College departments, research labs and small survey firms build their own camera and sensor drones. They need a four-rotor drone frame that travels in a car boot and is ready to fly minutes later. They buy it bare from a catalogue and add motors, electronics and battery. The arms must fold and lock by hand, with no tools or loose parts, and have no play once raised. A broken arm must be replaceable with hex keys, and its motor must come back square without measuring. The frame works outdoors in dust and dew.

The maker has a general workshop for machining, sheet metal, welding, printing and assembly, and buys mouldings, castings, stock sections, springs and coatings from outside.

| Target | Value |
|---|---|
| Yearly volume | 300 |
| Opposite motors | 770 mm apart |
| Propellers | 18 in (457 mm), tips at least 75 mm apart |
| Full thrust | 25 N per rotor |
| Motor fixing | M3 on a 25 mm circle |
| Motor, propeller and speed controller | up to 250 g per arm |
| Speed controller | up to 60 × 28 × 10 mm, leads 3.5 mm thick |
| Flight controller | up to 90 × 60 mm |
| Battery | 20 N, up to 180 × 70 × 65 mm |
| Payload | 15 N, 150 mm high, carried under the battery |
| Take-off mass | up to 6 kg |
| Frame mass | at most 1.4 kg |
| Folded, propellers off | within 430 × 430 × 400 mm, standing |
| Hard landing | 3 times take-off weight, possibly on one side |
| Motor tilt after an arm change | at most 1° |
| Cost to make | about 250 euro |

# The design

**Which way the arms fold**

Three loads matter. Each rotor lifts with 25 N at 385 mm from the centre. Battery and payload hang 35 N under the body. A hard landing brings 6 × 9.81 × 3 = 177 N, perhaps all on one side.

I set the motors on a square. Neighbours then stand 544 mm apart, which leaves 87 mm between propeller tips. A stretched rectangle on the same 770 mm diagonal, say 480 by 602 mm, leaves only 23 mm.

Plug-in arms would pack smallest, but they are loose parts. Arms that swing sideways are about 284 mm long from the pivot, while neighbouring pivots are only 194 mm apart, so each arm runs into the next hinge. I fold them down like an umbrella. Payload and battery need tall legs anyway, and thrust then pushes each hinge against a stop instead of against its lock.

The pivot radius follows from this. The fold axis is 321.5 mm above the floor and the arm's nose reaches 421 mm from the centre. A pivot at 100 mm would put the folded nose on the floor. At 137 mm it hangs 37 mm clear, and the body still ends short of the propeller discs, which begin 156 mm out.

**Keeping the mass down**

The plates and tubes come to about 320 cm³. In aluminium they would weigh some 370 g more than in carbon laminate, which takes the frame past 1.4 kg. So they are T300 carbon in epoxy: flat plates routed from sheet, and roll-wrapped tube sawn to length.

The body is two 2 mm plates, 35 mm apart, with the hinges bolted between them. Thrust puts 25 × 0.2755 = 6.9 N m into a hinge block, and the plates take it as a pair of in-plane forces of about 190 N. A single plate would have to bend. The upper plate has a large window for access. The lower one carries the power board, on slots for M3 squares of 30.5 to 56 mm.

The arm tube is 25 mm with a 1 mm wall. At the sleeve's mouth it sees 25 × 205.5 = 5.1 N m on 435 mm³, or 12 MPa, and its bending lifts the motor by less than 0.2 mm.

**The hinge and its lock**

Moulded hinges would be light, but a set of moulds at perhaps 15,000 euro adds 50 euro to each of a year's 300 frames. I mill them from 6061-T6 and anodise them. Milling asks for open pockets that a cutter can reach, with its radius in their corners.

Each root has two cheeks around the sleeve's tongue. Thrust gives 25 × 0.248 = 6.2 N m at the pivot. The back of the tongue takes it on a bridge across the root, 11.5 mm above the axis: 540 N on about 26 mm², or 21 MPa.

The pivot is a 5 mm pin of 42CrMo4 in two flanged plastic bushes, which run dry and so don't hold grit in grease. A disc spring of about 180 N under the pin's screw draws out the side play. It also brakes the arm: 180 N × 0.2 × 4 mm on two faces is about 0.3 N m. An arm with its motor brings about 0.7 N m, so it is slowed but must still be lowered by hand.

A plain cross pin in a hole is the obvious lock, but 0.1 mm of play 12 mm from the pivot becomes 2 mm at the motor. Instead, a spring drives a sliding cross pin up a 7° ramp on the tongue until it is tight under the roof of its slots. With friction of 0.06 or more at both faces, the arm's load can't drive it back. The slots run 2 mm past the nominal place, so the pin can follow tolerances and wear. The spring gives 5 N seated and 8.5 N drawn back. Two knobs, one on each side, are pinched and drawn 6 mm inward to release the arm. The same pin drops into a second notch when the arm is down.

**Arms that can be changed, and their wires**

Bonded tube ends would be lightest, but a broken arm would then cost its hinge and mount as well. I split both sockets and close each with a cap and four screws. The halves meet before they can crush the tube. A dowel at the hinge and a set screw at the motor enter two holes drilled in one jig. They stop the tube from turning or pulling out, and they level the motor.

The speed controller lies inside the motor mount, between two carbon plates 12.9 mm apart. Its leads run through the tube, an 11 mm bore in the sleeve and the tongue's open underside into the body. The lane is 12 mm wide. Under it, root and lower plate are cut back so that 5 mm stays free when the arm is folded.

**Legs, battery and payload**

Upright legs would stand 157 mm apart. Splayed by 17°, they put the skids 332 mm apart, and they stay clear of the folded arms on the diagonals. With 177 N on one skid, a 20 mm leg with a 1 mm wall sees 177 × 77 mm = 13.6 N m at its bracket, on 270 mm³: 50 MPa. At the far end of the foam, bending rises to about 120 MPa. The tees, foam sleeves and rubber caps are bought, which saves their moulds.

The battery tray hangs 120 mm under the body on four posts. Its inner strap slots leave 77 mm for the battery, and there is 177 mm below its screw heads. A 1.5 mm deck on pillars above the upper plate holds the flight controller.

**Assembly and service**

Leg brackets and posts go onto the lower plate first, then the four finished hinges, the upper plate and the deck. Arms, legs and tray follow. An arm tube comes out after eight cap screws and one set screw, with the body left closed, once the leads that run through it are unplugged at the speed controller. Screws in tapped holes get threadlocker; the lock pin and ramp get a film of plain lithium grease.

**Check against the brief**

- Volume: not shown. No piece needs a mould of our own, but the machine hours for 6,600 milled pieces a year have to be worked out.
- Motor spacing and tip gap: met, 770 mm and 87 mm.
- Thrust: to be tested. Tube and stop are lightly loaded. The weak spot is where the sleeve's split face runs into its collar; I estimate a peak of 90 MPa there. That is close to 6061-T6's fatigue strength of 97 MPa, so fatigue has to be calculated before release.
- Motor fixing: met, four M3 holes on 25 mm.
- Arm equipment of 250 g: the locked hinge carries it at rest, with about 70 N on its 5 mm steel lock pin; under landing shock, to be tested.
- Speed controller and leads: met, with about 69 × 32 × 12.9 mm of room; the motor's screws must not reach far into it.
- Flight controller: met, on a deck 116.5 mm square.
- Battery and payload: sizes met; the 35 N load on tray and posts is to be tested.
- Take-off mass: to be tested. Full thrust is 1.7 times the weight at 6 kg. A 1.3 kg frame with full arm equipment, battery and payload makes 5.9 kg, so other electronics and wiring must stay within 0.1 kg.
- Frame mass: estimated at 1.1 kg, and about 1.3 kg when I add up the pieces. Both are inside 1.4 kg; to be weighed.
- Folded size: met, 384 × 362 × 355.5 mm.
- Landing: not shown. A hit at one skid's end bends the skid tube beside its tee with 177 × 151 mm on 166 mm³, or 160 MPa. It also twists the leg with 177 × 172 mm × sin 17° = 8.9 N m, which only clamp friction resists, so the skid may turn; the leg's joints need a cross pin unless the clamps' grip is shown to suffice. The lower plate is the most highly stressed: 34 N m at the bracket gives 260 MPa even if its full width shares it. On the bracket's 37 mm alone it would be about 1,400 MPa, so the plate needs a doubler there, sized before release.
- Folding by hand, without tools or loose parts: met in layout. Release should take 16 to 24 N, to be tested, and pulling one knob alone cocks the pin, so a yoke must join the knobs unless it still runs free.
- Play: none intended when raised, to be tested. Folded, I accept 1 to 2°.
- Arm change and motor tilt: hex keys suffice for the frame, but the builder must fit plugs to the leads, or they have to be unsoldered. The dowel's 0.05 mm of play is 0.2° at the tube's radius; the set screw adds at least as much, and the total is to be worked out and tested.
- Dust and dew: to be tested. Anodising, plating, stainless steel and dry bushes serve it. The lock's grease may hold grit and needs a cleaning interval.
- Cost: not costed; machining and bought parts must be priced before release. Stock sheet and tube, bought tees and the absence of moulds serve it; the milled hinges are the main expense.

design.py (build123d, millimetres) builds the pieces and their assembly, and ends with product, the parts list, where each made piece names the folder of its shop programs. Its other words: bodies: what moves as one, the first standing still; joins: how the copies of a body hold; joints: a tree, each at 0 in the pose drawn; after: joints that move first; holds_by: the pair that keeps a setting, or hand, or load; stops: copies that meet at the end of a range; springs: their two ends; order: each copy with the way it comes from, and how far; show: about six seconds of the product at work; carries: the load of its use; yearly: how many are made in a year; spec: the ratings, loads, sizes and flows of such a product. Part 1 of 2:

FILE: design.py
"""Folding 770 mm quadcopter frame, as it is sold: without motors, wiring or battery."""
from math import cos, radians, sin, sqrt, tan

from build123d import *


# ---- Layout
WHEELBASE = 770
MOTOR_R = WHEELBASE / 2
ARM_ANGLES = (45, 135, 225, 315)  # the first two arms are red
PIVOT_R = 137  # centre line to the fold axis
FOLD = 90
PLATE_T = 2
PLATE_GAP = 35
BELLY_Z = 302  # underside of the lower plate
ARM_Z = BELLY_Z + PLATE_T + PLATE_GAP / 2
UPPER_Z = BELLY_Z + PLATE_T + PLATE_GAP

# ---- Metric threads: pitch, tap drill, clearance hole
PITCH = {2: 0.4, 2.5: 0.45, 3: 0.5, 5: 0.8}
TAP_DRILL = {2: 1.6, 2.5: 2.05, 3: 2.5, 5: 4.2}
CLEAR = {2: 2.2, 2.5: 2.8, 3: 3.2, 4: 4.2}
DRILL_POINT = 118
RUN_OUT = 2  # pitches of plain hole under a blind thread
LEAD_IN, SOCKET_LEAD_IN = 0.3, 0.5
SPLIT = 0.1  # each half of a split clamp stands this far off the tube's middle: the halves meet before they can crush it

# ---- Body plates
BODY = 196  # across the flats
EAR_R, EAR_W, EAR_ROOT, EAR_BLEND, EAR_TIP = 139, 28, 73.5, 20, 1.5
WINDOW, WINDOW_R = 145, 4
TAB_ROOT, TAB_APEX, TAB_R = 56.5, 47.5, 5.5  # the tabs in the window's corners, which rest on the body posts
LOWER_TIP_R, LOWER_CORNER_R = 123, 2
BOARD_SLOT_W, BOARD_SLOT_R = 4, (21.5, 40)  # for boards with M3 squares of 30.5 to 56
SPARE_HOLES = (40, 30)
POST_D, POST_SQUARE, POST_THREAD = 5, 113, 7
DECK, DECK_T, DECK_EAR_R, DECK_BLEND = 116.5, 1.5, 4.5, 3
DECK_SLOT_W, DECK_SLOT_R = 2.2, (9, 13.5)
PILLAR_L, PILLAR_STUD, PILLAR_AF = 10, 6, 5.5
DECK_Z = UPPER_Z + PLATE_T + PILLAR_L

# ---- Battery tray
TRAY_W, TRAY_L, TRAY_CORNER_R, TRAY_DROP = 130, 140, 8, 120
TRAY_POSTS = (142, 80)
TRAY_EAR_OUT, TRAY_EAR_ROOT, TRAY_EAR_TIP, TRAY_EAR_R = 10.5, 25, 6, 3
STRAP_L, STRAP_W, STRAP_X, STRAP_Y = 27, 5, (41, 50), 31.5
PAYLOAD_BOLTS = (TRAY_W - 2 * TRAY_CORNER_R, TRAY_L - 2 * TRAY_CORNER_R)
PAYLOAD_WASHER_T = 1.2
TRAY_Z = BELLY_Z - TRAY_DROP - PLATE_T

# ---- Hinge root: x runs out along the arm from the pivot, y along the pivot
ROOT_W, ROOT_BACK, ROOT_FRONT = 29, -41.5, -14.5
ROOT_SCREW_X, ROOT_SCREW_Y, ROOT_THREAD = (-37.5, -17.5), 11.25, 7
LOCK_X, LOCK_Z = -11, 4.5
STOP_X = -10  # the face that the tongue bears on in flight
CHEEK_TOP, CHEEK_LOW, CHEEK_END, CHEEK_DIP = 10.5, -5.5, 7.5, 1
CHEEK_NOSE_R, CHEEK_CHIN_R, CHEEK_ROOT_R = 2.5, 5, 5.5
FORK_W, POCKET_R = 21, 3.2
FORK_PLAY, FORK_LEAD_IN = 0.3, 0.8  # the play lies at the left cheek, where the pivot pin's head takes it up
FORK_Y = (-FORK_W / 2, FORK_W / 2 + FORK_PLAY)
WIRE_W, WIRE_WINDOW_Z = 12, (-10, -0.5)  # the lane of the motor's leads, as wide in the root as in the tongue
WIRE_RELIEF_X, WIRE_RELIEF_R = ROOT_FRONT - 5, 4  # under that lane, root and lower plate stay 5 clear of the folded arm; a lead is 3.5 thick
HOLLOW_X = -24  # behind this the root is hollowed
LIGHT_W, LIGHT_X, LIGHT_FLOOR = 15, (-39, -18), 9  # pockets above and below
FLUTE_FLOOR = 4
FLUTES = [(-36, -25, LOCK_Z), (-36, -21, -4.5), (-31, -24, 12.5), (-31, -24, -13.5)]

# ---- Pivot: the pin's oblong head slides in the left cheek and can't turn. A disc spring under its screw draws the tongue
# against the right cheek, so the arm has no side play and the flanges of its bushes brake it with about 0.3 N m.
PIVOT_D, PIVOT_PLAY, PIVOT_THREAD = 5, 0.05, 6.5  # nickel and anodising take 0.03 of the play
PIVOT_HEAD, PIVOT_HEAD_T, PIVOT_HEAD_PLAY = (9, 7), 3.8, 0.08
PIVOT_SEAT_D, PIVOT_SEAT_DEPTH = 8.2, 1
PIVOT_SEAT_Y = ROOT_W / 2 - PIVOT_SEAT_DEPTH
PIVOT_L = FORK_W / 2 + PIVOT_SEAT_Y - 0.5  # it ends short of the seat, so the screw always bears on the spring
BUSH_D, BUSH_L, BUSH_FLANGE_D, BUSH_FLANGE_T = 7, 5, 11, 1  # flanged plain bush 5 x 7 x 5, pressed into an H7 bore
DISC_D, DISC_BORE, DISC_T, DISC_CONE = 8, 4.2, 0.4, 0.2  # disc spring DIN 2093 A 8
DISC_SET = PITCH[3] / 4  # the screw is set a quarter turn past touching: 180 N

# ---- Lock: the spring drives the pin up a ramp on the tongue's jaw until it is tight under the roof of its slots,
# which holds the arm on its flight stop with no play. Pin and ramp get a film of plain lithium grease.
LOCK_D, LOCK_PLAY, LOCK_TRAVEL = 5, 0.12, 6  # drawn back, the pin clears the tail by 0.9
LOCK_TAKE_UP = 2  # the slots run on past the pin, which follows tolerances and wear up the ramp
LOCK_PIN_Z = LOCK_Z + LOCK_PLAY / 2
LOCK_L, LOCK_THREAD = ROOT_W + 0.4, 5
LOCK_NECK_D, LOCK_NECK_W = 4.4, 5  # the spring's seat
KNOB_D, KNOB_L, KNOB_WAIST_D, KNOB_FLANGE, KNOB_CUP_D, KNOB_CUP_DEPTH = 9, 8, 7, 1.5, 5.2, 4
PLUG_L, PLUG_THREAD = 6, 7.2
SPRING_D, SPRING_WIRE, SPRING_COILS, SPRING_FREE = 4, 0.5, 22, 31  # 5 N seated, 8.5 N drawn back
SPRING_X = ROOT_BACK + PLUG_L
SPRING_L = LOCK_X - LOCK_NECK_D / 2 - SPRING_X

# ---- Hinge sleeve and its cap, about the pivot as the root is
TUBE_D, TUBE_WALL, TUBE_L = 25, 1, 200  # ground to +-0.05
NECK_D, TONGUE_W = 26, FORK_W - 2 * BUSH_FLANGE_T
WIRE_BORE_D, WIRE_LEAD_IN, WIRE_SLOT_TOP = 11, 0.4, 8.5
HEEL_X, HEEL_Z = 3, ROOT_FRONT  # the folded arm stops on a heel at each side of the leads
TAIL_R, JAW_TIP_R, NOTCH_X, NOTCH_R, NOTCH_TOP = 14.2, 0.3, -6.3, 2.2, (6.5, 9)  # the lock's jaw
JAW_SLOPE = 7  # the ramp is too shallow for the arm's load to drive the pin back
JAW_Z = LOCK_PIN_Z - (LOCK_D - LOCK_PLAY) / 2 / cos(radians(JAW_SLOPE))  # the ramp's height under the middle of the pin
FOLD_NOTCH_W, FOLD_NOTCH_X = LOCK_D + 0.4, LOCK_X + 1  # the pin drops into this second notch when the arm is folded, and bears on its flat wall
COLLAR_X, SOCKET_X, RIM_X, SLEEVE_END = 9, 12, 38, 42.5
RIM_D, BARREL_D, COVE_R = 29, 28, 1.5
SPINE_ANGLE = 14  # from the rib along the sleeve's top to the cove at each side of it
FLANGE_W, FLANGE_TOP = 30, 4
GUSSET_R, CAP_CHAMFER = 2, 1.5  # the split faces run into the collar with a radius, which the cap clears
LUG_X, LUG_Y, LUG_R, LUG_BLEND = (17, 35), 15.5, 2.3, 1.6
CAP_GAP = 0.2
KEY_D, KEY_L, KEY_HOLE_D, KEY_FROM_END = 2.5, 6, 2.55, 15  # a dowel in the cap enters the tube: it levels the motor and retains the arm
KEY_X, KEY_PAD, KEY_PAD_TOP = SOCKET_X + KEY_FROM_END, (8, 7), 16.5

# ---- Motor mount: x runs out along the arm from the rotor axis, z up from the tube's middle
MOUNT_X = MOTOR_R - PIVOT_R
CLAMP_BACK, CLAMP_W, CLAMP_TOP, CLAMP_FLAT, SHOULDER_Z = -63, 38, 15, 14, 10.5
CLAMP_FRONT = SOCKET_X + TUBE_L - MOUNT_X
CLAMP_SCREW_X, CLAMP_SCREW_Y, CLAMP_THREAD = (-59.5, -39.5), 16.2, 5.5
CLAMP_NOTCH_L, CLAMP_NOTCH_Y, CLAMP_NOTCH_TOP = 13, 14.5, 5
MOUNT_CAP_D = 28.2
INDEX_X, INDEX_D, INDEX_L = CLAMP_FRONT - KEY_FROM_END, 2.5, 4  # a set screw keys the mount to the tube's other hole
PANEL, PANEL_R, PANEL_DEPTH, PANEL_BOSS_D, PANEL_RIB_W, PANEL_RIB_R = (17, 11), 1.5, 0.6, 7.5, 2.5, 0.8
FRAME_W, FRAME_WALL, FRAME_NOSE, FRAME_CROWN = 44, 1.7, 34.5, 2
FRAME_TOP, FRAME_BACK = CLAMP_TOP - PLATE_T, CLAMP_FRONT - FRAME_WALL
FRAME_HEEL_R, FRAME_TOE_R, FRAME_CROWN_R, BLEND = 7, 5.5, 60, 2.5
MOTOR_PLATE_SCREWS, BOSS_ROOT, BOSS_TIP, BOSS_REACH = (39, 38), 9, 4.4, 2.8
MOTOR_PLATE, MOTOR_WAIST, MOTOR_EAR_W, MOTOR_EAR_R = (46, 45), 33, 8, 3.5
SHAFT_HOLE_D, MOTOR_CIRCLES = 8.5, (16, 25)  # motor face: M3 on circles of 16, 19 and 25
TIE_SLOT, TIE_SLOTS = (7, 2.4), (24, 34.5)
ESC_WINDOW, ESC_WINDOW_X = (7, 17), 17
SINK_D = 5.6  # ISO 10642 M2.5

# ---- Landing gear: z runs up the leg, y along the skid
LEG_X, SPLAY, LEG_D, LEG_WALL = 78.5, 17, 20, 1
BRACKET_SCREWS, BRACKET_THREAD = (22, 27), 8.7
BRACKET_BACK, BRACKET_FRONT, BRACKET_W, BRACKET_R = -17, 18.5, 37, 4
BRACKET_FLANGE, BRACKET_L, BRACKET_SEAT, BRACKET_D, BRACKET_BORE_D = 9.5, 37, 5, 24, 18
BRACKET_WAIST, BRACKET_WAIST_R = 12.5, 6.5  # the flange is scalloped between its screws
BRACKET_SOCKET_D = LEG_D + 0.1  # takes stock tube at its upper limit
PINCH_W, PINCH_Y, PINCH_Z, PINCH_SLIT, PINCH_BLEND = 11, 15.3, (-16, -31), 2, 4.2
CROSS_SLIT_Y = 2  # a second slit, across the socket under the flange, frees the clamp's jaws from the plate's screws
SKID_D, SKID_WALL, SKID_L = 16, 1, 376
FOAM_D, FOAM_BORE, FOAM_L, FOAM_FROM, FOAM_END_R = 30, 15, 144, 28, 3
GROOVES, GROOVE_R, GROOVE_DEPTH = 7, 2, 1.6
LEG_SPAN = (BELLY_Z - FOAM_D / 2) / cos(radians(SPLAY))  # from the lower plate to the middle of the skid
TEE_L, TEE_RUN_D, TEE_H, TEE_BRANCH_D, TEE_SEAT, TEE_CORE_D = 42, 22, 40, 25, 10, 15.4
TEE_WAIST, TEE_FOOT, TEE_END_DRAFT = 14, (10.2, 2), 0.5
TEE_SLIT, TEE_SLIT_DRAFT, TEE_WEB_T, TEE_WEB = 0.8, 0.5, 2.6, (20, 9.5, 11, 32)
TEE_BOSS_Y, TEE_BOSS_Z, TEE_BOSS_D, TEE_BOSS_TOP, TEE_SCREW_SEAT = 16, 16, 8.8, 6.5, 2.7
TEE_HEAD_POCKET_D, TEE_NUT_POCKET_AF, DRAFT = 5.9, 5.7, 1.5
LEG_L = round(LEG_SPAN - BRACKET_SEAT - TEE_SEAT)
END_CAP_D, END_CAP_L, END_CAP_BORE, END_CAP_R = 21, 20, 15.6, 7
END_CAP_DEPTH = SKID_L / 2 - FOAM_FROM - FOAM_L

UP, DOWN = (Align.CENTER, Align.CENTER, Align.MIN), (Align.CENTER, Align.CENTER, Align.MAX)


# ---- Sketch and feature helpers
def outline(corners):
    """A face through corners (x, y) or (x, y, radius)."""
    with BuildSketch() as sketch:
        Polygon(*[c[:2] for c in corners], align=None)
        for x, y, *radius in corners:
            if radius:
                fillet(sketch.vertices().sort_by_distance((x, y, 0))[0], radius[0])
    return sketch.sketch


def both_sides(half):
    """Corners on one side of the x axis, continued by their mirror image."""
    return half + [(x, -y, *r) for x, y, *r in reversed(half) if y]


def four_sides(eighth):
    """Corners between the x axis and the diagonal, continued all round."""
    quarter = eighth + [(y, x, *r) for x, y, *r in reversed(eighth) if x != y]
    return both_sides(quarter + [(-x, y, *r) for x, y, *r in reversed(quarter)])


def grid(dx, dy):
    return [(sx * dx / 2, sy * dy / 2) for sx, sy in ((1, 1), (-1, 1), (-1, -1), (1, -1))]


def pairs(xs, y):
    return [(x, side * y) for x in xs for side in (1, -1)]


def turned(x, y, angle):
    a = radians(angle)
    return x * cos(a) - y * sin(a), x * sin(a) + y * cos(a)


def slots(width, radii, first):
    """Four radial slots whose end centres lie at radii."""
    with BuildSketch() as sketch:
        with PolarLocations(sum(radii) / 2, 4, first):
            SlotCenterToCenter(radii[1] - radii[0], width)
    return sketch.sketch


def revolved(corners):
    """A solid about z from corners (radius, z)."""
    with BuildPart() as part:
        revolve(Plane.XZ * outline(corners), Axis.Z)
    return part.part


def drill_depth(size, thread):
    return thread + RUN_OUT * PITCH[size]


def tapped(size, thread):
    """A blind tapped hole, going down from z = 0."""
    core, depth = TAP_DRILL[size] / 2, drill_depth(size, thread)
    point = core / tan(radians(DRILL_POINT / 2))
    return revolved([(0, 0), (size / 2, 0), (size / 2, -thread), (core, -thread), (core, -depth), (0, -depth - point)])


def bore_with_lead(d, depth, lead=LEAD_IN):
    """A bore going down from z = 0, with a chamfer at its mouth."""
    return revolved([(0, 0), (d / 2 + lead, 0), (d / 2, -lead), (d / 2, -depth), (0, -depth)])


def side_plane(side, y):
    """The face at side * y, looking outward."""
    return Plane((0, side * y, 0), x_dir=(1, 0, 0), z_dir=(0, side, 0))


# ---- Hole patterns
ROOT_SCREWS = pairs(ROOT_SCREW_X, ROOT_SCREW_Y)
ROOT_HOLES = [turned(PIVOT_R + x, y, a) for a in ARM_ANGLES for x, y in ROOT_SCREWS]
POST_HOLES = grid(POST_SQUARE, POST_SQUARE)
BRACKET_HOLES = [(side * (LEG_X + x), y) for side in (1, -1) for x, y in grid(*BRACKET_SCREWS)]
UPPER_HOLES = ROOT_HOLES + POST_HOLES
LOWER_HOLES = UPPER_HOLES + BRACKET_HOLES + grid(*TRAY_POSTS) + four_sides([SPARE_HOLES])
MOTOR_HOLES = [turned(MOTOR_CIRCLES[1] / 2, 0, a) for a in (0, 90, 180, 270)]
LUGS = pairs(LUG_X, LUG_Y)
CLAMP_SCREWS = pairs(CLAMP_SCREW_X, CLAMP_SCREW_Y)


# ---- Carbon plates
def upper_plate_shape():
    with BuildSketch() as sketch:
        add(outline(four_sides([(BODY / 2, EAR_ROOT, EAR_BLEND), (*turned(EAR_R, -EAR_W / 2, 45), EAR_TIP)])))
        add(outline(four_sides([(WINDOW / 2, TAB_ROOT, WINDOW_R), (TAB_APEX, TAB_APEX, TAB_R)])), mode=Mode.SUBTRACT)
    return sketch.sketch


def make_upper_plate():
    with BuildPart() as plate:
        extrude(upper_plate_shape(), PLATE_T)
        with Locations(*UPPER_HOLES):
            Hole(CLEAR[3] / 2)
    return plate.part


def lower_plate_shape():
    """An octagon whose corners end at the hinge roots, so that the folded arms pass; each is notched under the motor's leads."""
    notch = [turned(r, -WIRE_W / 2, 45) for r in (LOWER_TIP_R, PIVOT_R + WIRE_RELIEF_X)]
    with BuildSketch() as sketch:
        add(outline(four_sides([(BODY / 2, LOWER_TIP_R * sqrt(2) - BODY / 2, LOWER_CORNER_R), *[(*corner, LOWER_CORNER_R) for corner in notch]])))
        add(slots(BOARD_SLOT_W, BOARD_SLOT_R, 45), mode=Mode.SUBTRACT)
    return sketch.sketch


def make_lower_plate():
    with BuildPart() as plate:
        extrude(lower_plate_shape(), PLATE_T)
        with Locations(*LOWER_HOLES):
            Hole(CLEAR[3] / 2)
    return plate.part


def deck_shape():
    with BuildSketch() as sketch:
        Rectangle(DECK, DECK)
        with Locations(*POST_HOLES):
            Circle(DECK_EAR_R)
        fillet([v for v in sketch.vertices() if abs(max(abs(v.X), abs(v.Y)) - DECK / 2) < 1e-4], DECK_BLEND)
        add(slots(DECK_SLOT_W, DECK_SLOT_R, 0), mode=Mode.SUBTRACT)
    return sketch.sketch


def make_deck():
    with BuildPart() as deck:
        extrude(deck_shape(), DECK_T)
        with Locations(*POST_HOLES):
            Hole(CLEAR[3] / 2)
    return deck.part


def tray_shape():
    x, y, tip = TRAY_W / 2, TRAY_POSTS[1] / 2, TRAY_W / 2 + TRAY_EAR_OUT
    quarter = [(x, y - TRAY_EAR_ROOT / 2, TRAY_EAR_R), (tip, y - TRAY_EAR_TIP / 2, TRAY_EAR_R), (tip, y + TRAY_EAR_TIP / 2, TRAY_EAR_R),
               (x, y + TRAY_EAR_ROOT / 2, TRAY_EAR_R), (x, TRAY_L / 2, TRAY_CORNER_R)]
    with BuildSketch() as sketch:
        add(outline(both_sides(quarter + [(-x, y, r) for x, y, r in reversed(quarter)])))
        with Locations(*[p for x in STRAP_X for p in grid(2 * x, 2 * STRAP_Y)]):
            SlotOverall(STRAP_L, STRAP_W, rotation=90, mode=Mode.SUBTRACT)
    return sketch.sketch


def make_battery_tray():
    with BuildPart() as tray:
        extrude(tray_shape(), PLATE_T)
        with Locations(*grid(*TRAY_POSTS)):
            Hole(CLEAR[3] / 2)
        with Locations(*grid(*PAYLOAD_BOLTS)):
            Hole(CLEAR[4] / 2)
    return tray.part


def motor_pattern():
    with BuildSketch() as sketch:
        Circle(SHAFT_HOLE_D / 2)
        add(slots(CLEAR[3], [d / 2 for d in MOTOR_CIRCLES], 45))
    return sketch.sketch


def motor_plate_shape():
    x, y = MOTOR_PLATE[0] / 2, MOTOR_PLATE[1] / 2
    quarter = [(MOTOR_WAIST / 2, y - MOTOR_EAR_W, BLEND), (x, y - MOTOR_EAR_W, MOTOR_EAR_R), (x, y, MOTOR_EAR_R)]
    with BuildSketch() as sketch:
        add(outline(both_sides(quarter + [(-x, y, r) for x, y, r in reversed(quarter)])))
        add(motor_pattern(), mode=Mode.SUBTRACT)
        with Locations(*grid(*TIE_SLOTS)):
            SlotOverall(*TIE_SLOT, mode=Mode.SUBTRACT)
    return sketch.sketch


def make_motor_plate():
    with BuildPart() as plate:
        extrude(motor_plate_shape(), PLATE_T)
        with Locations(*MOTOR_HOLES):
            Hole(CLEAR[3] / 2)
        with Locations(*[(x, y, PLATE_T) for x, y in grid(*MOTOR_PLATE_SCREWS)]):
            CounterSinkHole(CLEAR[2.5] / 2, SINK_D / 2, counter_sink_angle=90)
    return plate.part


def controller_plate_shape():
    with BuildSketch() as sketch:
        RectangleRounded(*MOTOR_PLATE, MOTOR_EAR_R)
        add(motor_pattern(), mode=Mode.SUBTRACT)
        with Locations((ESC_WINDOW_X, 0), (-ESC_WINDOW_X, 0)):
            RectangleRounded(*ESC_WINDOW, BLEND, mode=Mode.SUBTRACT)
        with Locations(*grid(*TIE_SLOTS)):
            SlotOverall(*TIE_SLOT, mode=Mode.SUBTRACT)
    return sketch.sketch


def make_controller_plate():
    with BuildPart() as plate:
        extrude(controller_plate_shape(), PLATE_T)
        with Locations(*[(x, y, PLATE_T) for x, y in grid(*MOTOR_PLATE_SCREWS)]):
            CounterSinkHole(CLEAR[2.5] / 2, SINK_D / 2, counter_sink_angle=90)
    return plate.part


# ---- Posts
def post(length):
    with BuildPart() as part:
        Cylinder(POST_D / 2, length, align=UP)
        chamfer(part.edges().filter_by(GeomType.CIRCLE), LEAD_IN)
        with Locations(Pos(0, 0, length), Rot(180, 0, 0)):
            add(tapped(3, POST_THREAD), mode=Mode.SUBTRACT)
    return part.part


def make_body_post():
    return post(PLATE_GAP)


def make_tray_post():
    return post(TRAY_DROP)


# ---- Hinge
def root_side(*step_radius):
    """The root seen along the pivot. The step under the flight stop is sharp unless a radius is given."""
    h = PLATE_GAP / 2
    return outline([(ROOT_BACK, -h), (ROOT_FRONT, -h), (ROOT_FRONT, CHEEK_LOW, CHEEK_ROOT_R), (CHEEK_END, CHEEK_LOW, CHEEK_CHIN_R),
                    (CHEEK_END, CHEEK_TOP - CHEEK_DIP, CHEEK_NOSE_R), (0, CHEEK_TOP - CHEEK_DIP, CHEEK_ROOT_R), (-3 * CHEEK_DIP, CHEEK_TOP),
                    (STOP_X, CHEEK_TOP, *step_radius), (STOP_X, h), (ROOT_BACK, h)])


def side_slot(x0, x1, z):
    with BuildSketch() as sketch:
        with Locations(((x0 + x1) / 2, z)):
            SlotCenterToCenter(x1 - x0, LOCK_D)
    return sketch.sketch


def lock_slot():
    return side_slot(LOCK_X - LOCK_TRAVEL, LOCK_X + LOCK_TAKE_UP, LOCK_Z)


def pocket(x0, x1, y0, y1, radius=POCKET_R):
    return outline([(x0, y0, radius), (x1, y0, radius), (x1, y1, radius), (x0, y1, radius)])


def fork_gap():
    return pocket(ROOT_FRONT, CHEEK_END + 3 * POCKET_R, *FORK_Y)


def fork_mouth():
    """The lead-in at the ends of the cheeks, seen from above."""
    right, left = FORK_Y
    return outline([(CHEEK_END - FORK_LEAD_IN, right), (CHEEK_END, right - FORK_LEAD_IN), (CHEEK_END, left + FORK_LEAD_IN), (CHEEK_END - FORK_LEAD_IN, left)])


def tail_room():
    """Squares the corners of the fork, where the tongue's tail swings and its heels land."""
    return pocket(*FORK_Y, -PLATE_GAP / 2, CHEEK_TOP)


def wire_window(width):
    return pocket(-width / 2, width / 2, *WIRE_WINDOW_Z)


def wire_relief():
    return pocket(WIRE_RELIEF_X, ROOT_FRONT + 2 * WIRE_RELIEF_R, -WIRE_W / 2, WIRE_W / 2, WIRE_RELIEF_R)


def light_pocket(front):
    return pocket(LIGHT_X[0], front, -LIGHT_W / 2, LIGHT_W / 2)


def pivot_head(play=0):
    with BuildSketch() as sketch:
        SlotOverall(PIVOT_HEAD[0] - play, PIVOT_HEAD[1] - play)
    return sketch.sketch


def make_hinge_root():
    h = PLATE_GAP / 2
    with BuildPart() as root:
        extrude(Plane.XZ * root_side(), ROOT_W / 2, both=True)
        extrude(Plane.XY.offset(-h) * fork_gap(), h + CHEEK_TOP, mode=Mode.SUBTRACT)
        extrude(fork_mouth(), h, both=True, mode=Mode.SUBTRACT)
        extrude(Plane.YZ.offset(ROOT_FRONT) * tail_room(), CHEEK_END - ROOT_FRONT, mode=Mode.SUBTRACT)
        extrude(Plane.YZ.offset(ROOT_BACK) * wire_window(FORK_W), HOLLOW_X - ROOT_BACK, mode=Mode.SUBTRACT)
        extrude(Plane.YZ.offset(HOLLOW_X) * wire_window(WIRE_W), ROOT_FRONT - HOLLOW_X, mode=Mode.SUBTRACT)
        extrude(Plane.XY.offset(-h) * wire_relief(), h + sum(WIRE_WINDOW_Z) / 2, mode=Mode.SUBTRACT)
        extrude(Plane.XY.offset(LIGHT_FLOOR) * light_pocket(LIGHT_X[1]), h - LIGHT_FLOOR, mode=Mode.SUBTRACT)
        extrude(Plane.XY.offset(-h) * light_pocket(HOLLOW_X), h + WIRE_WINDOW_Z[0], mode=Mode.SUBTRACT)
        extrude(Plane.XZ * lock_slot(), ROOT_W / 2, both=True, mode=Mode.SUBTRACT)
        for side in (1, -1):
            for flute in FLUTES:
                extrude(Plane.XZ.offset(side * FLUTE_FLOOR) * side_slot(*flute), side * ROOT_W / 2, mode=Mode.SUBTRACT)
        extrude(side_plane(1, ROOT_W / 2) * pivot_head(), -ROOT_W / 2, mode=Mode.SUBTRACT)
        extrude(side_plane(1, ROOT_W / 2 - LEAD_IN) * pivot_head(), LEAD_IN, taper=-45, mode=Mode.SUBTRACT)
        with Locations(side_plane(-1, ROOT_W / 2)):
            CounterBoreHole(PIVOT_D / 2, PIVOT_SEAT_D / 2, PIVOT_SEAT_DEPTH, ROOT_W / 2)
        with Locations(Plane((ROOT_BACK, 0, LOCK_Z), z_dir=(-1, 0, 0))):  # the spring's bore and its plug
            Cylinder(TAP_DRILL[5] / 2, LOCK_X - LOCK_TRAVEL - ROOT_BACK, align=DOWN, mode=Mode.SUBTRACT)
            Cylinder(5 / 2, PLUG_THREAD, align=DOWN, mode=Mode.SUBTRACT)
        with Locations(Pos(0, 0, h), Pos(0, 0, -h) * Rot(180, 0, 0)), Locations(*ROOT_SCREWS):
            add(tapped(3, ROOT_THREAD), mode=Mode.SUBTRACT)
    return root.part


def tongue_side():
    """The tongue seen along the pivot: stop face, notch and ramped jaw, the round tail that pushes the lock back, the notch for the folded arm, and the heel."""
    reach = TAIL_R + 2
    ramp_foot, ramp_top = [(x, JAW_Z + (x - LOCK_X) * tan(radians(JAW_SLOPE))) for x in (-reach, NOTCH_X)]
    with BuildSketch() as sketch:
        Circle(TAIL_R)
        add(outline([(0, -TAIL_R), (HEEL_X, HEEL_Z), (COLLAR_X, HEEL_Z), (COLLAR_X, TAIL_R), (STOP_X, TAIL_R), (STOP_X, 0), (0, 0)]))
        add(outline([ramp_foot, (*ramp_top, NOTCH_R), (NOTCH_X, NOTCH_TOP[0], NOTCH_R),
                     (STOP_X, NOTCH_TOP[1]), (STOP_X, reach), (-reach, reach)]), mode=Mode.SUBTRACT)
        with Locations(turned(FOLD_NOTCH_X - LOCK_TRAVEL / 2, LOCK_Z, FOLD)):
            SlotCenterToCenter(LOCK_TRAVEL, FOLD_NOTCH_W, rotation=FOLD, mode=Mode.SUBTRACT)
        fillet([v for v in sketch.vertices() if v.X < -1 and abs(Vector(v).length - TAIL_R) < 1e-4 and abs(v.Y) > 1], JAW_TIP_R)
    return sketch.sketch


def neck_section():
    """A horseshoe, open below: the leads pass under the pivot pin, between its legs, and stay free while the arm folds."""
    with BuildSketch() as sketch:
        Circle(NECK_D / 2)
        Rectangle(TONGUE_W, -HEEL_Z, align=(Align.CENTER, Align.MAX))
        Rectangle(TONGUE_W, 2 * NECK_D, mode=Mode.INTERSECT)
        with Locations((0, WIRE_SLOT_TOP - NECK_D)):
            SlotOverall(2 * NECK_D, WIRE_W, rotation=90, mode=Mode.SUBTRACT)
    return sketch.sketch


def collar_section():
    """Round above the flanges; below them it narrows to the heels."""
    half = [(TONGUE_W / 2, HEEL_Z), (FLANGE_W / 2, -FLANGE_TOP), (FLANGE_W / 2, FLANGE_TOP)]
    with BuildSketch() as sketch:
        Circle(RIM_D / 2)
        split(bisect_by=Plane.XZ, keep=Keep.BOTTOM)
        add(outline(half + [(-y, z) for y, z in reversed(half)]))
    return sketch.sketch


def spine_section():
    """The rib along the top of the barrel, level with the rim, between two coves."""
    coves = [turned(0, BARREL_D / 2 + COVE_R, side * SPINE_ANGLE) for side in (1, -1)]
    with BuildSketch() as sketch:
        add(outline([(0, 0), *reversed(coves)]))
        Circle(RIM_D / 2, mode=Mode.INTERSECT)
        Circle(TUBE_D / 2, mode=Mode.SUBTRACT)
        with Locations(*coves):
            Circle(COVE_R, mode=Mode.SUBTRACT)
    return sketch.sketch


def sleeve_flange(start):
    """The split face of the sleeve and of its cap, with four screw lugs."""
    with BuildSketch() as sketch:
        add(outline(both_sides([(SLEEVE_END, FLANGE_W / 2), (start, FLANGE_W / 2)])))
        with Locations(*LUGS):
            Circle(LUG_R)
        fillet([v for v in sketch.vertices() if start + 0.1 < v.X < SLEEVE_END - 0.1 and abs(abs(v.Y) - FLANGE_W / 2) < 1e-4], LUG_BLEND)
    return sketch.sketch


def half_sleeve(start, barrel_from, below):
    """The upper half of the tube socket, from start outward, slimmed to a barrel up to its rim. below: what is cut away under it, seen along the pivot."""
    with BuildPart() as half:
        with BuildSketch():
            add(outline([(start, 0), (SLEEVE_END, 0), (SLEEVE_END, RIM_D / 2), (start, RIM_D / 2)]))
            with Locations(((barrel_from + RIM_X) / 2, BARREL_D / 2 + COVE_R)):
                SlotOverall(RIM_X - barrel_from, 2 * COVE_R, mode=Mode.SUBTRACT)
        revolve(axis=Axis.X)
        extrude(sleeve_flange(start), FLANGE_TOP, both=True)
        extrude(Plane.XZ * outline([(start, -RIM_D), (SLEEVE_END, -RIM_D), (SLEEVE_END, SPLIT), *below]), FLANGE_W, both=True, mode=Mode.SUBTRACT)
        with BuildSketch(Plane.YZ.offset(start)):
            Circle(TUBE_D / 2)
        extrude(amount=SLEEVE_END - start, mode=Mode.SUBTRACT)
    return half.part


def make_hinge_sleeve():
    with BuildPart() as sleeve:
        extrude(Plane.YZ.offset(-TAIL_R - 1) * neck_section(), COLLAR_X + TAIL_R + 1)
        extrude(Plane.XZ * tongue_side(), TONGUE_W, both=True, mode=Mode.INTERSECT)
        extrude(Plane.YZ.offset(COLLAR_X) * collar_section(), SOCKET_X - COLLAR_X)
        with Locations(Plane((COLLAR_X, 0, 0), z_dir=(-1, 0, 0))):
            add(bore_with_lead(WIRE_BORE_D, SOCKET_X - COLLAR_X, WIRE_LEAD_IN), mode=Mode.SUBTRACT)
        add(half_sleeve(SOCKET_X, SOCKET_X, [(SOCKET_X, SPLIT, GUSSET_R)]))
        extrude(Plane.YZ.offset(SOCKET_X) * spine_section(), RIM_X - SOCKET_X)
        with Locations(side_plane(1, TONGUE_W / 2), side_plane(-1, TONGUE_W / 2)):
            add(bore_with_lead(BUSH_D, (TONGUE_W - WIRE_W) / 2 + 1), mode=Mode.SUBTRACT)
        with Locations(*LUGS):
            Hole(2 / 2)
    return sleeve.part


def key_pad():
    with BuildSketch() as sketch:
        with Locations((KEY_X, 0)):
            Rectangle(*KEY_PAD)
    return sketch.sketch


def make_sleeve_cap():
    start = SOCKET_X + CAP_GAP
    with BuildPart() as cap:
        add(half_sleeve(start, COLLAR_X, [(start + CAP_CHAMFER, SPLIT), (start, SPLIT + CAP_CHAMFER)]))
        extrude(Plane.XY.offset(TUBE_D / 2 + 0.5) * key_pad(), KEY_PAD_TOP - TUBE_D / 2 - 0.5)
        with Locations((KEY_X, 0, KEY_PAD_TOP)):
            add(bore_with_lead(KEY_D, KEY_L), mode=Mode.SUBTRACT)
        with Locations(*LUGS):
            Hole(CLEAR[2] / 2)
    return cap.part


def make_pivot_pin():
    with BuildPart() as pin:
        Cylinder((PIVOT_D - PIVOT_PLAY) / 2, PIVOT_L, align=DOWN)
        chamfer(pin.edges().sort_by(Axis.Z)[0], LEAD_IN)
        extrude(pivot_head(PIVOT_HEAD_PLAY), PIVOT_HEAD_T)
        with Locations(Pos(0, 0, -PIVOT_L) * Rot(180, 0, 0)):
            add(tapped(3, PIVOT_THREAD), mode=Mode.SUBTRACT)
    return pin.part


def make_lock_pin():
    with BuildPart() as pin:
        Cylinder((LOCK_D - LOCK_PLAY) / 2, LOCK_L)
        chamfer(pin.edges().filter_by(GeomType.CIRCLE), LEAD_IN)
        Cylinder(LOCK_D, LOCK_NECK_W, mode=Mode.SUBTRACT)
        Cylinder(LOCK_NECK_D / 2, LOCK_NECK_W)
        with Locations(Location(), Rot(180, 0, 0)), Locations((0, 0, LOCK_L / 2)):
            add(tapped(2.5, LOCK_THREAD), mode=Mode.SUBTRACT)
    return pin.part


def knob_profile():
    """A spool with 45 degree flanks, from the face on the pin outward."""
    r, waist = KNOB_D / 2, KNOB_WAIST_D / 2
    half = [(r - LEAD_IN, 0), (r, LEAD_IN), (r, KNOB_FLANGE), (waist, KNOB_FLANGE + r - waist)]
    return half + [(x, KNOB_L - z) for x, z in reversed(half)]


def make_lock_knob():
    with BuildPart() as knob:
        add(revolved([(0, 0), *knob_profile(), (0, KNOB_L)]))
        with Locations((0, 0, KNOB_L)):
            CounterBoreHole(CLEAR[2.5] / 2, KNOB_CUP_D / 2, KNOB_CUP_DEPTH)
    return knob.part


def tube(d, wall, length):
    with BuildPart() as part:
        with BuildSketch():
            Circle(d / 2)
            Circle(d / 2 - wall, mode=Mode.SUBTRACT)
        extrude(amount=length)
    return part.part


def make_lock_spring():  # the coil is drawn as its envelope
    return tube(SPRING_D, SPRING_WIRE, SPRING_L)


# ---- Arm
KEY_HOLES = [(KEY_FROM_END, -1), (TUBE_L - KEY_FROM_END, 1)]  # (along, side): below at the hinge, above at the motor, so the tube fits either way round


def make_arm_tube():
    with BuildPart() as arm:
        with BuildSketch(Plane.YZ):
            Circle(TUBE_D / 2)
            Circle(TUBE_D / 2 - TUBE_WALL, mode=Mode.SUBTRACT)
        extrude(amount=TUBE_L)
        with Locations(*[(x, 0, side * TUBE_D / 2) for x, side in KEY_HOLES]):
            Cylinder(KEY_HOLE_D / 2, TUBE_D, mode=Mode.SUBTRACT)
    return arm.part


def mount_plan():
    w, flare = FRAME_W / 2, (FRAME_W - CLAMP_W) / 2
    return outline(both_sides([(FRAME_NOSE + FRAME_CROWN, 0, FRAME_CROWN_R), (FRAME_NOSE, w, FRAME_TOE_R), (CLAMP_FRONT + flare, w, FRAME_HEEL_R),
                               (CLAMP_FRONT, CLAMP_W / 2, BLEND), (CLAMP_BACK, CLAMP_W / 2, BLEND)]))


def mount_opening():
    """The room for the speed controller, with a boss at each plate screw."""
    w, nose, tip = FRAME_W / 2 - FRAME_WALL, FRAME_NOSE - FRAME_WALL, MOTOR_PLATE_SCREWS[1] / 2 - BOSS_REACH
    bosses = [(side * MOTOR_PLATE_SCREWS[0] / 2 + dx / 2, y, BLEND) for side in (1, -1)
              for dx, y in ((BOSS_ROOT, w), (BOSS_TIP, tip), (-BOSS_TIP, tip), (-BOSS_ROOT, w))]
    return outline(both_sides([(nose + FRAME_CROWN, 0, FRAME_CROWN_R), (nose, w, FRAME_TOE_R - FRAME_WALL), *bosses, (CLAMP_FRONT, w, FRAME_HEEL_R)]))


def clamp_section():
    """The clamp seen along the tube: a flat top, two slopes of 45 degrees and two shoulders."""
    half = [(FRAME_W, 0), (FRAME_W, SHOULDER_Z), (CLAMP_FLAT / 2 + CLAMP_TOP - SHOULDER_Z, SHOULDER_Z, POCKET_R), (CLAMP_FLAT / 2, CLAMP_TOP)]
    return outline(half + [(-y, *rest) for y, *rest in reversed(half)])


def clamp_notch(side):
    x = sum(CLAMP_SCREW_X) / 2
    return pocket(x - CLAMP_NOTCH_L / 2, x + CLAMP_NOTCH_L / 2, *sorted((side * CLAMP_NOTCH_Y, side * (FRAME_W / 2 + 2 * BLEND))), BLEND)


def clamp_panel():
    """Two shallow recesses round the boss that holds the index screw, with a rib across between them."""
    with BuildSketch() as sketch:
        with Locations((INDEX_X, 0)):
            RectangleRounded(*PANEL, PANEL_R)
            Circle(PANEL_BOSS_D / 2, mode=Mode.SUBTRACT)
            Rectangle(PANEL_RIB_W, PANEL[1], mode=Mode.SUBTRACT)
        fillet([v for v in sketch.vertices() if abs(abs(v.X - INDEX_X) - PANEL_RIB_W / 2) < 1e-4], PANEL_RIB_R)
    return sketch.sketch


def make_motor_mount():
    with BuildPart() as mount:
        extrude(Plane.YZ.offset(CLAMP_BACK) * clamp_section(), FRAME_BACK - CLAMP_BACK)
        with Locations((FRAME_BACK, 0, 0)):
            Box(-3 * CLAMP_FRONT, 2 * FRAME_W, FRAME_TOP, align=(Align.MIN, Align.CENTER, Align.MIN))
        extrude(Plane.XY.offset(SPLIT) * mount_plan(), CLAMP_TOP, mode=Mode.INTERSECT)
        extrude(mount_opening(), CLAMP_TOP, mode=Mode.SUBTRACT)
        with BuildSketch(Plane.YZ.offset(CLAMP_BACK)):
            Circle(TUBE_D / 2)
        extrude(amount=CLAMP_FRONT - CLAMP_BACK, mode=Mode.SUBTRACT)
        for side in (1, -1):
            extrude(clamp_notch(side), CLAMP_NOTCH_TOP, mode=Mode.SUBTRACT)
        extrude(Plane.XY.offset(CLAMP_TOP) * clamp_panel(), -PANEL_DEPTH, mode=Mode.SUBTRACT)
        with Locations((INDEX_X, 0)):
            Hole(INDEX_D / 2)
        with Locations(*grid(*MOTOR_PLATE_SCREWS)):
            Hole(2.5 / 2)
        with Locations(Pos(0, 0, SPLIT) * Rot(180, 0, 0)), Locations(*CLAMP_SCREWS):
            add(tapped(2.5, CLAMP_THREAD), mode=Mode.SUBTRACT)
    return mount.part


def cap_section(outer_d, width):
    """A half ring with two flanges, seen along the tube."""
    with BuildSketch() as sketch:
        Circle(outer_d / 2)
        Rectangle(width, 2 * FLANGE_TOP)
        Circle(TUBE_D / 2, mode=Mode.SUBTRACT)
        with Locations((0, SPLIT)):
            Rectangle(2 * width, width, align=(Align.CENTER, Align.MIN), mode=Mode.INTERSECT)
    return sketch.sketch


def mount_cap_plan():
    return pocket(CLAMP_BACK, CLAMP_FRONT, -CLAMP_W / 2, CLAMP_W / 2, BLEND)


def make_mount_cap():
    with BuildPart() as cap:
        extrude(Plane.YZ.offset(CLAMP_BACK) * cap_section(MOUNT_CAP_D, CLAMP_W), CLAMP_FRONT - CLAMP_BACK)
        extrude(mount_cap_plan(), MOUNT_CAP_D, mode=Mode.INTERSECT)
        for side in (1, -1):
            extrude(clamp_notch(side), FLANGE_TOP, mode=Mode.SUBTRACT)
        with Locations(*CLAMP_SCREWS):
            Hole(CLEAR[2.5] / 2)
    return cap.part


# ---- Landing gear
BRACKET_FACE = Plane.XY.rotated((0, SPLAY, 0))  # the face that lies against the lower plate


def bracket_flange():
    with BuildSketch() as sketch:
        add(pocket(BRACKET_BACK, BRACKET_FRONT, -BRACKET_W / 2, BRACKET_W / 2, BRACKET_R))
        with PolarLocations(BRACKET_WAIST + BRACKET_WAIST_R, 3, 180, 270):
            Circle(BRACKET_WAIST_R, mode=Mode.SUBTRACT)
    return sketch.sketch


def bracket_socket():
    with BuildSketch() as sketch:
        Circle(BRACKET_D / 2)
        Rectangle(PINCH_W, BRACKET_W / 2, align=(Align.CENTER, Align.MIN))
        fillet([v for v in sketch.vertices() if 1 < v.Y < BRACKET_D / 2], PINCH_BLEND)
        fillet(sketch.vertices().group_by(Axis.Y)[-1], 1)
    return sketch.sketch


def make_leg_bracket():
    with BuildPart() as bracket:
        extrude(bracket_flange(), BRACKET_FLANGE, both=True)
        extrude(bracket_socket(), -BRACKET_L)
        split(bisect_by=BRACKET_FACE, keep=Keep.BOTTOM)
        with Locations(Pos(0, 0, -BRACKET_L) * Rot(180, 0, 0)):
            add(bore_with_lead(BRACKET_SOCKET_D, BRACKET_L - BRACKET_SEAT, SOCKET_LEAD_IN), mode=Mode.SUBTRACT)
            Hole(BRACKET_BORE_D / 2)
        with Locations((0, CROSS_SLIT_Y, -BRACKET_FLANGE)):
            Box(BRACKET_W, BRACKET_W, PINCH_SLIT, align=(Align.CENTER, Align.MIN, Align.MAX), mode=Mode.SUBTRACT)
            Box(PINCH_SLIT, BRACKET_W, BRACKET_L, align=(Align.CENTER, Align.MIN, Align.MAX), mode=Mode.SUBTRACT)
        with Locations(*[Location((0, PINCH_Y, z), (0, 90, 0)) for z in PINCH_Z]):
            Cylinder(CLEAR[3] / 2, PINCH_W, align=UP, mode=Mode.SUBTRACT)
            Cylinder(3 / 2, PINCH_W, align=DOWN, mode=Mode.SUBTRACT)
        with Locations(BRACKET_FACE), Locations(*grid(*BRACKET_SCREWS)):
            add(tapped(3, BRACKET_THREAD), mode=Mode.SUBTRACT)
    return bracket.part


def make_leg_tube():
    return tube(LEG_D, LEG_WALL, LEG_L)


def make_skid_tube():
    return tube(SKID_D, SKID_WALL, SKID_L)


TEE_BOSSES = [(TEE_BOSS_Y, TEE_BOSS_Z), (-TEE_BOSS_Y, TEE_BOSS_Z)]


def tee_leg_room(reach):
    """The leg's socket with its seat, and the slit that lets both sockets close."""
    with BuildPart() as room:
        add(revolved([(0, 0), (TEE_CORE_D / 2, 0), (TEE_CORE_D / 2, TEE_SEAT - TEE_END_DRAFT), (LEG_D / 2, TEE_SEAT), (LEG_D / 2, reach), (0, reach)]), rotation=(0, 0, 90))
        with BuildSketch():
            Rectangle(TEE_SLIT, TEE_L + 2 * TEE_SLIT)
        extrude(amount=reach, taper=-TEE_SLIT_DRAFT)
    return room.part


def make_tee():
    """Closed under the skid and slit above it: two screws in the crotches draw it onto skid and leg."""
    run, end, branch = TEE_RUN_D / 2, TEE_L / 2, TEE_BRANCH_D / 2
    web_y, web_z, web_top_y, web_top_z = TEE_WEB
    with BuildPart() as tee:
        add(revolved([(0, -end), (SKID_D / 2, -end), (run, TEE_END_DRAFT - end), (run, end - TEE_END_DRAFT), (SKID_D / 2, end), (0, end)]), rotation=(90, 0, 90))
        add(revolved([(0, TEE_FOOT[1]), TEE_FOOT, (branch, TEE_WAIST), (branch, TEE_H - TEE_END_DRAFT), (LEG_D / 2, TEE_H), (0, TEE_H)]), rotation=(0, 0, 90))
        web = outline([(web_y, web_z), (web_top_y, web_top_z), (-web_top_y, web_top_z), (-web_y, web_z)])
        extrude(Plane.YZ * web, TEE_SLIT / 2 + TEE_WEB_T, both=True, taper=DRAFT)
        with BuildSketch(Plane.YZ), Locations(*TEE_BOSSES):
            Circle(TEE_BOSS_D / 2)
        extrude(amount=TEE_BOSS_TOP, both=True, taper=DRAFT)
        Cylinder(SKID_D / 2, 2 * TEE_L, rotation=(90, 0, 90), mode=Mode.SUBTRACT)
        add(tee_leg_room(2 * TEE_H), mode=Mode.SUBTRACT)
        with BuildSketch(Plane.YZ.offset(TEE_SCREW_SEAT)), Locations(*TEE_BOSSES):
            Circle(TEE_HEAD_POCKET_D / 2)
        extrude(amount=branch, taper=-DRAFT, mode=Mode.SUBTRACT)
        with BuildSketch(Plane.YZ.offset(-TEE_SCREW_SEAT)), Locations(*TEE_BOSSES):
            RegularPolygon(TEE_NUT_POCKET_AF / 2, 6, major_radius=False, rotation=30)
        extrude(amount=-branch, taper=-DRAFT, mode=Mode.SUBTRACT)
        with BuildSketch(Plane.YZ), Locations(*TEE_BOSSES):
            Circle(CLEAR[3] / 2)
        extrude(amount=TEE_SCREW_SEAT, both=True, mode=Mode.SUBTRACT)
    return tee.part


GROOVE_Z = [FOAM_L * (k + 1) / (GROOVES + 1) for k in range(GROOVES)]


def make_foam_sleeve():
    r = FOAM_D / 2
    with BuildPart() as sleeve:
        with BuildSketch(Plane.XZ):
            add(outline([(FOAM_BORE / 2, 0), (r, 0, FOAM_END_R), (r, FOAM_L, FOAM_END_R), (FOAM_BORE / 2, FOAM_L)]))
            with Locations(*[(r + GROOVE_R - GROOVE_DEPTH, z) for z in GROOVE_Z]):
                Circle(GROOVE_R, mode=Mode.SUBTRACT)
        revolve(axis=Axis.Z)
    return sleeve.part


def make_end_cap():
    r, bore = END_CAP_D / 2, END_CAP_BORE / 2
    with BuildPart() as cap:
        add(revolved([(bore + 2 * LEAD_IN, 0), (r, 0), (r, END_CAP_L, END_CAP_R), (0, END_CAP_L), (0, END_CAP_DEPTH), (bore, END_CAP_DEPTH), (bore, 2 * LEAD_IN)]))
    return cap.part


# ---- Standard parts
CAP_HEADS = {2: (3.8, 1.5), 2.5: (4.5, 2), 3: (5.5, 2.5)}  # ISO 4762: head, key
BUTTON_HEADS = {3: (5.7, 1.65, 2), 4: (7.6, 2.2, 2.5), 5: (9.5, 2.75, 3)}  # ISO 7380: head, height, key


def screw(size, length, head, key, socket):
    """A screw from its head's corners (radius, z), the top one first."""
    r, tip, top = size / 2, 0.12 * size, head[0][1]
    with BuildPart() as part:
        add(revolved([(0, top), *head, (r, tip - length), (r - tip, -length), (0, -length)]))
        with BuildSketch(Plane.XY.offset(top)):
            RegularPolygon(key / 2, 6, major_radius=False)
        extrude(amount=-socket, mode=Mode.SUBTRACT)
    return part.part


def cap_screw(size, length):
    head, key = CAP_HEADS[size]
    return screw(size, length, [(head / 2 - size / 10, size), (head / 2, 0.9 * size), (head / 2, 0), (size / 2, 0)], key, 0.55 * size)


def button_screw(size, length):
    head, h, key = BUTTON_HEADS[size]
    return screw(size, length, [(0.22 * head, h), (0.42 * head, 0.6 * h, 0.3 * head), (head / 2, 0.15 * h), (head / 2, 0), (size / 2, 0)], key, 0.6 * h)


def make_motor_plate_screw():
    return screw(2.5, 6, [(SINK_D / 2, 0), (2.5 / 2, (2.5 - SINK_D) / 2)], 1.5, 1.1)


def make_index_screw():
    return screw(INDEX_D, INDEX_L, [(INDEX_D / 2, 0)], 1.3, 1.5)


def washer(bore, d, thickness):
    return tube(d, (d - bore) / 2, thickness)


def make_pivot_bush():
    r, flange, end = BUSH_D / 2, BUSH_FLANGE_D / 2, BUSH_FLANGE_T - BUSH_L
    return revolved([(PIVOT_D / 2, end), (r - LEAD_IN, end), (r, end + 0.5), (r, 0), (flange, 0), (flange, BUSH_FLANGE_T, 0.2),
                     (PIVOT_D / 2 + LEAD_IN, BUSH_FLANGE_T), (PIVOT_D / 2, BUSH_FLANGE_T - LEAD_IN)])


def make_pivot_spring():
    """Drawn unloaded: the pivot screw's head stands in it by as much as it presses."""
    return revolved([(DISC_D / 2, 0), (DISC_D / 2, DISC_T), (DISC_BORE / 2, DISC_T + DISC_CONE), (DISC_BORE / 2, DISC_CONE)])


def make_arm_dowel():
    with BuildPart() as dowel:
        Cylinder(KEY_D / 2, KEY_L, align=UP)
        chamfer(dowel.edges().filter_by(GeomType.CIRCLE), KEY_D / 10)
    return dowel.part


def nut(size, flats, height, collar=0):
    with BuildPart() as part:
        with BuildSketch():
            RegularPolygon(flats / 2, 6, major_radius=False)
        extrude(amount=height)
        if collar:
            with Locations((0, 0, height)):
                Cone(0.47 * flats, 0.4 * flats, collar, align=UP)
        Hole(size / 2)
    return part.part


def make_deck_pillar():
    with BuildPart() as pillar:
        with BuildSketch():
            RegularPolygon(PILLAR_AF / 2, 6, major_radius=False, rotation=30)
        extrude(amount=PILLAR_L)
        Cylinder(3 / 2, PILLAR_STUD, align=DOWN)
        with Locations((0, 0, PILLAR_L)):
            Cylinder(3 / 2, PILLAR_STUD, align=DOWN, mode=Mode.SUBTRACT)
    return pillar.part

# ---- Where things stand
HINGES = [Rot(0, 0, a) * Pos(PIVOT_R, 0, ARM_Z) for a in ARM_ANGLES]
MOUNTS = [h * Pos(MOUNT_X, 0, 0) for h in HINGES]
LEGS = [Rot(0, 0, a) * Pos(LEG_X, 0, BELLY_Z) * Rot(0, -SPLAY, 0) for a in (0, 180)]
TEES = [leg * Pos(0, 0, -BRACKET_SEAT - LEG_L - TEE_SEAT) for leg in LEGS]
FLIP, TO_X, TO_Y, TO_MINUS_Y = Rot(180, 0, 0), Rot(0, 90, 0), Rot(-90, 0, 0), Rot(90, 0, 0)
SKID_ENDS = [t * way for t in TEES for way in (TO_Y, TO_MINUS_Y)]
KNOBS = [h * Pos(LOCK_X, 0, LOCK_PIN_Z) * way * Pos(0, 0, LOCK_L / 2) for h in HINGES for way in (TO_Y, TO_MINUS_Y)]

if __name__ == "__main__":
    root, sleeve, sleeve_cap, pivot_pin, lock_pin = make_hinge_root(), make_hinge_sleeve(), make_sleeve_cap(), make_pivot_pin(), make_lock_pin()
    knob, spring, arm_tube, mount, mount_cap = make_lock_knob(), make_lock_spring(), make_arm_tube(), make_motor_mount(), make_mount_cap()
    motor_plate, controller_plate, body_post, tray_post = make_motor_plate(), make_controller_plate(), make_body_post(), make_tray_post()
    bracket, leg_tube, skid_tube, tee, foam, end_cap = make_leg_bracket(), make_leg_tube(), make_skid_tube(), make_tee(), make_foam_sleeve(), make_end_cap()
    m2x8, m25x8, m3x6, m3x8, m3x10 = cap_screw(2, 8), cap_screw(2.5, 8), cap_screw(3, 6), cap_screw(3, 8), cap_screw(3, 10)
    pivot_screw, payload_screw, plug = button_screw(3, 6), button_screw(4, 10), button_screw(5, PLUG_L)
    sunk_screw, index_screw, pillar = make_motor_plate_screw(), make_index_screw(), make_deck_pillar()
    bush, pivot_spring, dowel, payload_washer = make_pivot_bush(), make_pivot_spring(), make_arm_dowel(), washer(4.3, 16, PAYLOAD_WASHER_T)
    tee_nut, payload_nut = nut(3, 5.5, 2.4, 1.6), nut(4, 7, 3.2, 1.8)
    assembly = Compound(children=[
        Pos(0, 0, BELLY_Z) * make_lower_plate(),  # Lower plate-1
        Pos(0, 0, UPPER_Z) * make_upper_plate(),  # Upper plate-1
        Pos(0, 0, DECK_Z) * make_deck(),  # Deck-1
        Pos(0, 0, TRAY_Z) * make_battery_tray(),  # Battery tray-1
        *[Pos(x, y, BELLY_Z + PLATE_T) * body_post for x, y in POST_HOLES],  # Body post
        *[Pos(x, y, UPPER_Z + PLATE_T) * pillar for x, y in POST_HOLES],  # Deck pillar
        *[Pos(x, y, DECK_Z + DECK_T) * m3x6 for x, y in POST_HOLES],  # Deck screw
        *[Pos(x, y, UPPER_Z + PLATE_T) * m3x8 for x, y in ROOT_HOLES],  # Upper plate screw
        *[Pos(x, y, BELLY_Z) * FLIP * m3x8 for x, y in ROOT_HOLES + POST_HOLES],  # Lower plate screw
        *[Pos(x, y, TRAY_Z + PLATE_T) * tray_post for x, y in grid(*TRAY_POSTS)],  # Tray post
        *[Pos(x, y, BELLY_Z + PLATE_T) * m3x8 for x, y in grid(*TRAY_POSTS)],  # Tray screw
        *[Pos(x, y, TRAY_Z) * FLIP * m3x8 for x, y in grid(*TRAY_POSTS)],  # Tray screw
        *[Pos(x, y, TRAY_Z) * FLIP * payload_screw for x, y in grid(*PAYLOAD_BOLTS)],  # Payload screw
        *[Pos(x, y, TRAY_Z + PLATE_T) * payload_washer for x, y in grid(*PAYLOAD_BOLTS)],  # Payload washer
        *[Pos(x, y, TRAY_Z + PLATE_T + PAYLOAD_WASHER_T) * payload_nut for x, y in grid(*PAYLOAD_BOLTS)],  # Payload nut
        *[h * root for h in HINGES],  # Hinge root
        *[h * TO_Y * Pos(0, 0, FORK_W / 2) * pivot_pin for h in HINGES],  # Pivot pin
        *[h * TO_MINUS_Y * Pos(0, 0, PIVOT_SEAT_Y) * pivot_spring for h in HINGES],  # Pivot spring
        *[h * TO_MINUS_Y * Pos(0, 0, PIVOT_SEAT_Y + DISC_T + DISC_CONE - DISC_SET) * pivot_screw for h in HINGES],  # Pivot screw
        *[h * Pos(LOCK_X, 0, LOCK_PIN_Z) * TO_Y * lock_pin for h in HINGES],  # Lock pin
        *[k * knob for k in KNOBS],  # Lock knob
        *[k * Pos(0, 0, KNOB_L - KNOB_CUP_DEPTH) * m25x8 for k in KNOBS],  # Knob screw
        *[h * Pos(SPRING_X, 0, LOCK_Z) * TO_X * spring for h in HINGES],  # Lock spring
        *[h * Pos(ROOT_BACK, 0, LOCK_Z) * TO_X * FLIP * plug for h in HINGES],  # Spring plug
        *[h * sleeve for h in HINGES],  # Hinge sleeve
        *[h * way * Pos(0, 0, TONGUE_W / 2) * bush for h in HINGES for way in (TO_Y, TO_MINUS_Y)],  # Pivot bush
        *[h * FLIP * sleeve_cap for h in HINGES],  # Sleeve cap
        *[h * Pos(KEY_X, 0, -KEY_PAD_TOP) * dowel for h in HINGES],  # Arm dowel
        *[h * FLIP * Pos(x, y, FLANGE_TOP) * m2x8 for h in HINGES for x, y in LUGS],  # Sleeve screw
        *[h * Pos(SOCKET_X, 0, 0) * arm_tube for h in HINGES[:2]],  # Red arm tube
        *[h * Pos(SOCKET_X, 0, 0) * arm_tube for h in HINGES[2:]],  # Black arm tube
        *[m * mount for m in MOUNTS],  # Motor mount
        *[m * FLIP * mount_cap for m in MOUNTS],  # Mount cap
        *[m * FLIP * Pos(x, y, FLANGE_TOP) * m25x8 for m in MOUNTS for x, y in CLAMP_SCREWS],  # Mount screw
        *[m * Pos(INDEX_X, 0, CLAMP_TOP) * index_screw for m in MOUNTS],  # Index screw
        *[m * Pos(0, 0, FRAME_TOP) * motor_plate for m in MOUNTS],  # Motor plate
        *[m * Pos(x, y, CLAMP_TOP) * sunk_screw for m in MOUNTS for x, y in grid(*MOTOR_PLATE_SCREWS)],  # Motor plate screw
        *[m * Pos(0, 0, SPLIT) * FLIP * controller_plate for m in MOUNTS],  # Controller plate
        *[m * Pos(x, y, SPLIT - PLATE_T) * FLIP * sunk_screw for m in MOUNTS for x, y in grid(*MOTOR_PLATE_SCREWS)],  # Controller plate screw
        *[leg * bracket for leg in LEGS],  # Leg bracket
        *[Pos(x, y, BELLY_Z + PLATE_T) * m3x8 for x, y in BRACKET_HOLES],  # Bracket screw
        *[leg * Pos(PINCH_W / 2, PINCH_Y, z) * TO_X * m3x10 for leg in LEGS for z in PINCH_Z],  # Pinch screw
        *[t * Pos(0, 0, TEE_SEAT) * leg_tube for t in TEES],  # Leg tube
        *[t * TO_Y * Pos(0, 0, -SKID_L / 2) * skid_tube for t in TEES],  # Skid tube
        *[t * tee for t in TEES],  # Tee
        *[t * Pos(TEE_SCREW_SEAT, y, z) * TO_X * m3x10 for t in TEES for y, z in TEE_BOSSES],  # Tee screw
        *[t * Pos(-TEE_SCREW_SEAT, y, z) * TO_X * FLIP * tee_nut for t in TEES for y, z in TEE_BOSSES],  # Tee nut
        *[end * Pos(0, 0, FOAM_FROM) * foam for end in SKID_ENDS],  # Foam sleeve
        *[end * Pos(0, 0, FOAM_FROM + FOAM_L) * end_cap for end in SKID_ENDS],  # End cap
    ])


# ---- The product
def at(frame, x=0, y=0, z=0):
    return [round(v, 4) for v in (frame * Pos(x, y, z)).position]


def way(frame, x=0, y=0, z=0):
    return [round(v, 6) for v in (frame * Pos(x, y, z)).position - frame.position]


def copies(name, count, batch=1):
    """The batch-th set of count copies."""
    return [f"{name}-{count * (batch - 1) + k + 1}" for k in range(count)]


def put(names, direction=None, travel=20):
    names = [names] if isinstance(names, str) else names
    return {"put": names, "from": direction, "travel": travel} if direction else {"put": names}


def arm_tube_of(n):
    return f"Red arm tube-{n}" if n <= 2 else f"Black arm tube-{n - 2}"


def hinge_steps(n, h):
    out, back, left, right = way(h, x=1), way(h, x=-1), way(h, y=1), way(h, y=-1)
    bushes, knobs, screws = (copies(name, 2, n) for name in ("Pivot bush", "Lock knob", "Knob screw"))
    return [{"group": f"tongue {n}", "steps": [put(f"Hinge sleeve-{n}"), put(bushes[0], left), put(bushes[1], right)]},
            {"group": f"hinge {n}", "steps": [
                put(f"Hinge root-{n}"), put(f"@tongue {n}", out, 35), put(f"Pivot pin-{n}", left, 35), put(f"Pivot spring-{n}", right), put(f"Pivot screw-{n}", right),
                put(f"Lock pin-{n}", left, 35), put(knobs[0], left), put(screws[0], left), put(knobs[1], right), put(screws[1], right),
                put(f"Lock spring-{n}", back, 35), put(f"Spring plug-{n}", back)]},
            put(f"@hinge {n}", ABOVE, 40), put(copies("Lower plate screw", 4, n), BELOW)]


def arm_steps(n):
    return [{"group": f"arm {n}", "steps": [
                put(f"Motor mount-{n}"), put(f"Motor plate-{n}", ABOVE), put(copies("Motor plate screw", 4, n), ABOVE),
                put(f"Controller plate-{n}", BELOW), put(copies("Controller plate screw", 4, n), BELOW),
                put(arm_tube_of(n), BELOW, 30), put(f"Index screw-{n}", ABOVE), put(f"Mount cap-{n}", BELOW), put(copies("Mount screw", 4, n), BELOW)]},
            {"group": f"cap {n}", "steps": [put(f"Sleeve cap-{n}"), put(f"Arm dowel-{n}", BELOW)]},
            put(f"@arm {n}", way(HINGES[n - 1], x=1), 40), put(f"@cap {n}", BELOW), put(copies("Sleeve screw", 4, n), BELOW)]


def leg_steps(n, leg):
    a, b = 2 * n - 1, 2 * n
    out, inward, left, right = way(leg, x=1), way(leg, x=-1), way(leg, y=1), way(leg, y=-1)
    return [{"group": f"leg {n}", "steps": [
                put(f"Tee-{n}"), put(f"Skid tube-{n}", left, SKID_L / 2 + TEE_L), put(f"Leg tube-{n}", way(leg, z=1), TEE_H),
                put(copies("Tee nut", 2, n), inward), put(copies("Tee screw", 2, n), out),
                put(f"Foam sleeve-{a}", left, 170), put(f"End cap-{a}", left), put(f"Foam sleeve-{b}", right, 170), put(f"End cap-{b}", right)]},
            put(f"@leg {n}", way(leg, z=-1), 45), put(copies("Pinch screw", 2, n), out)]
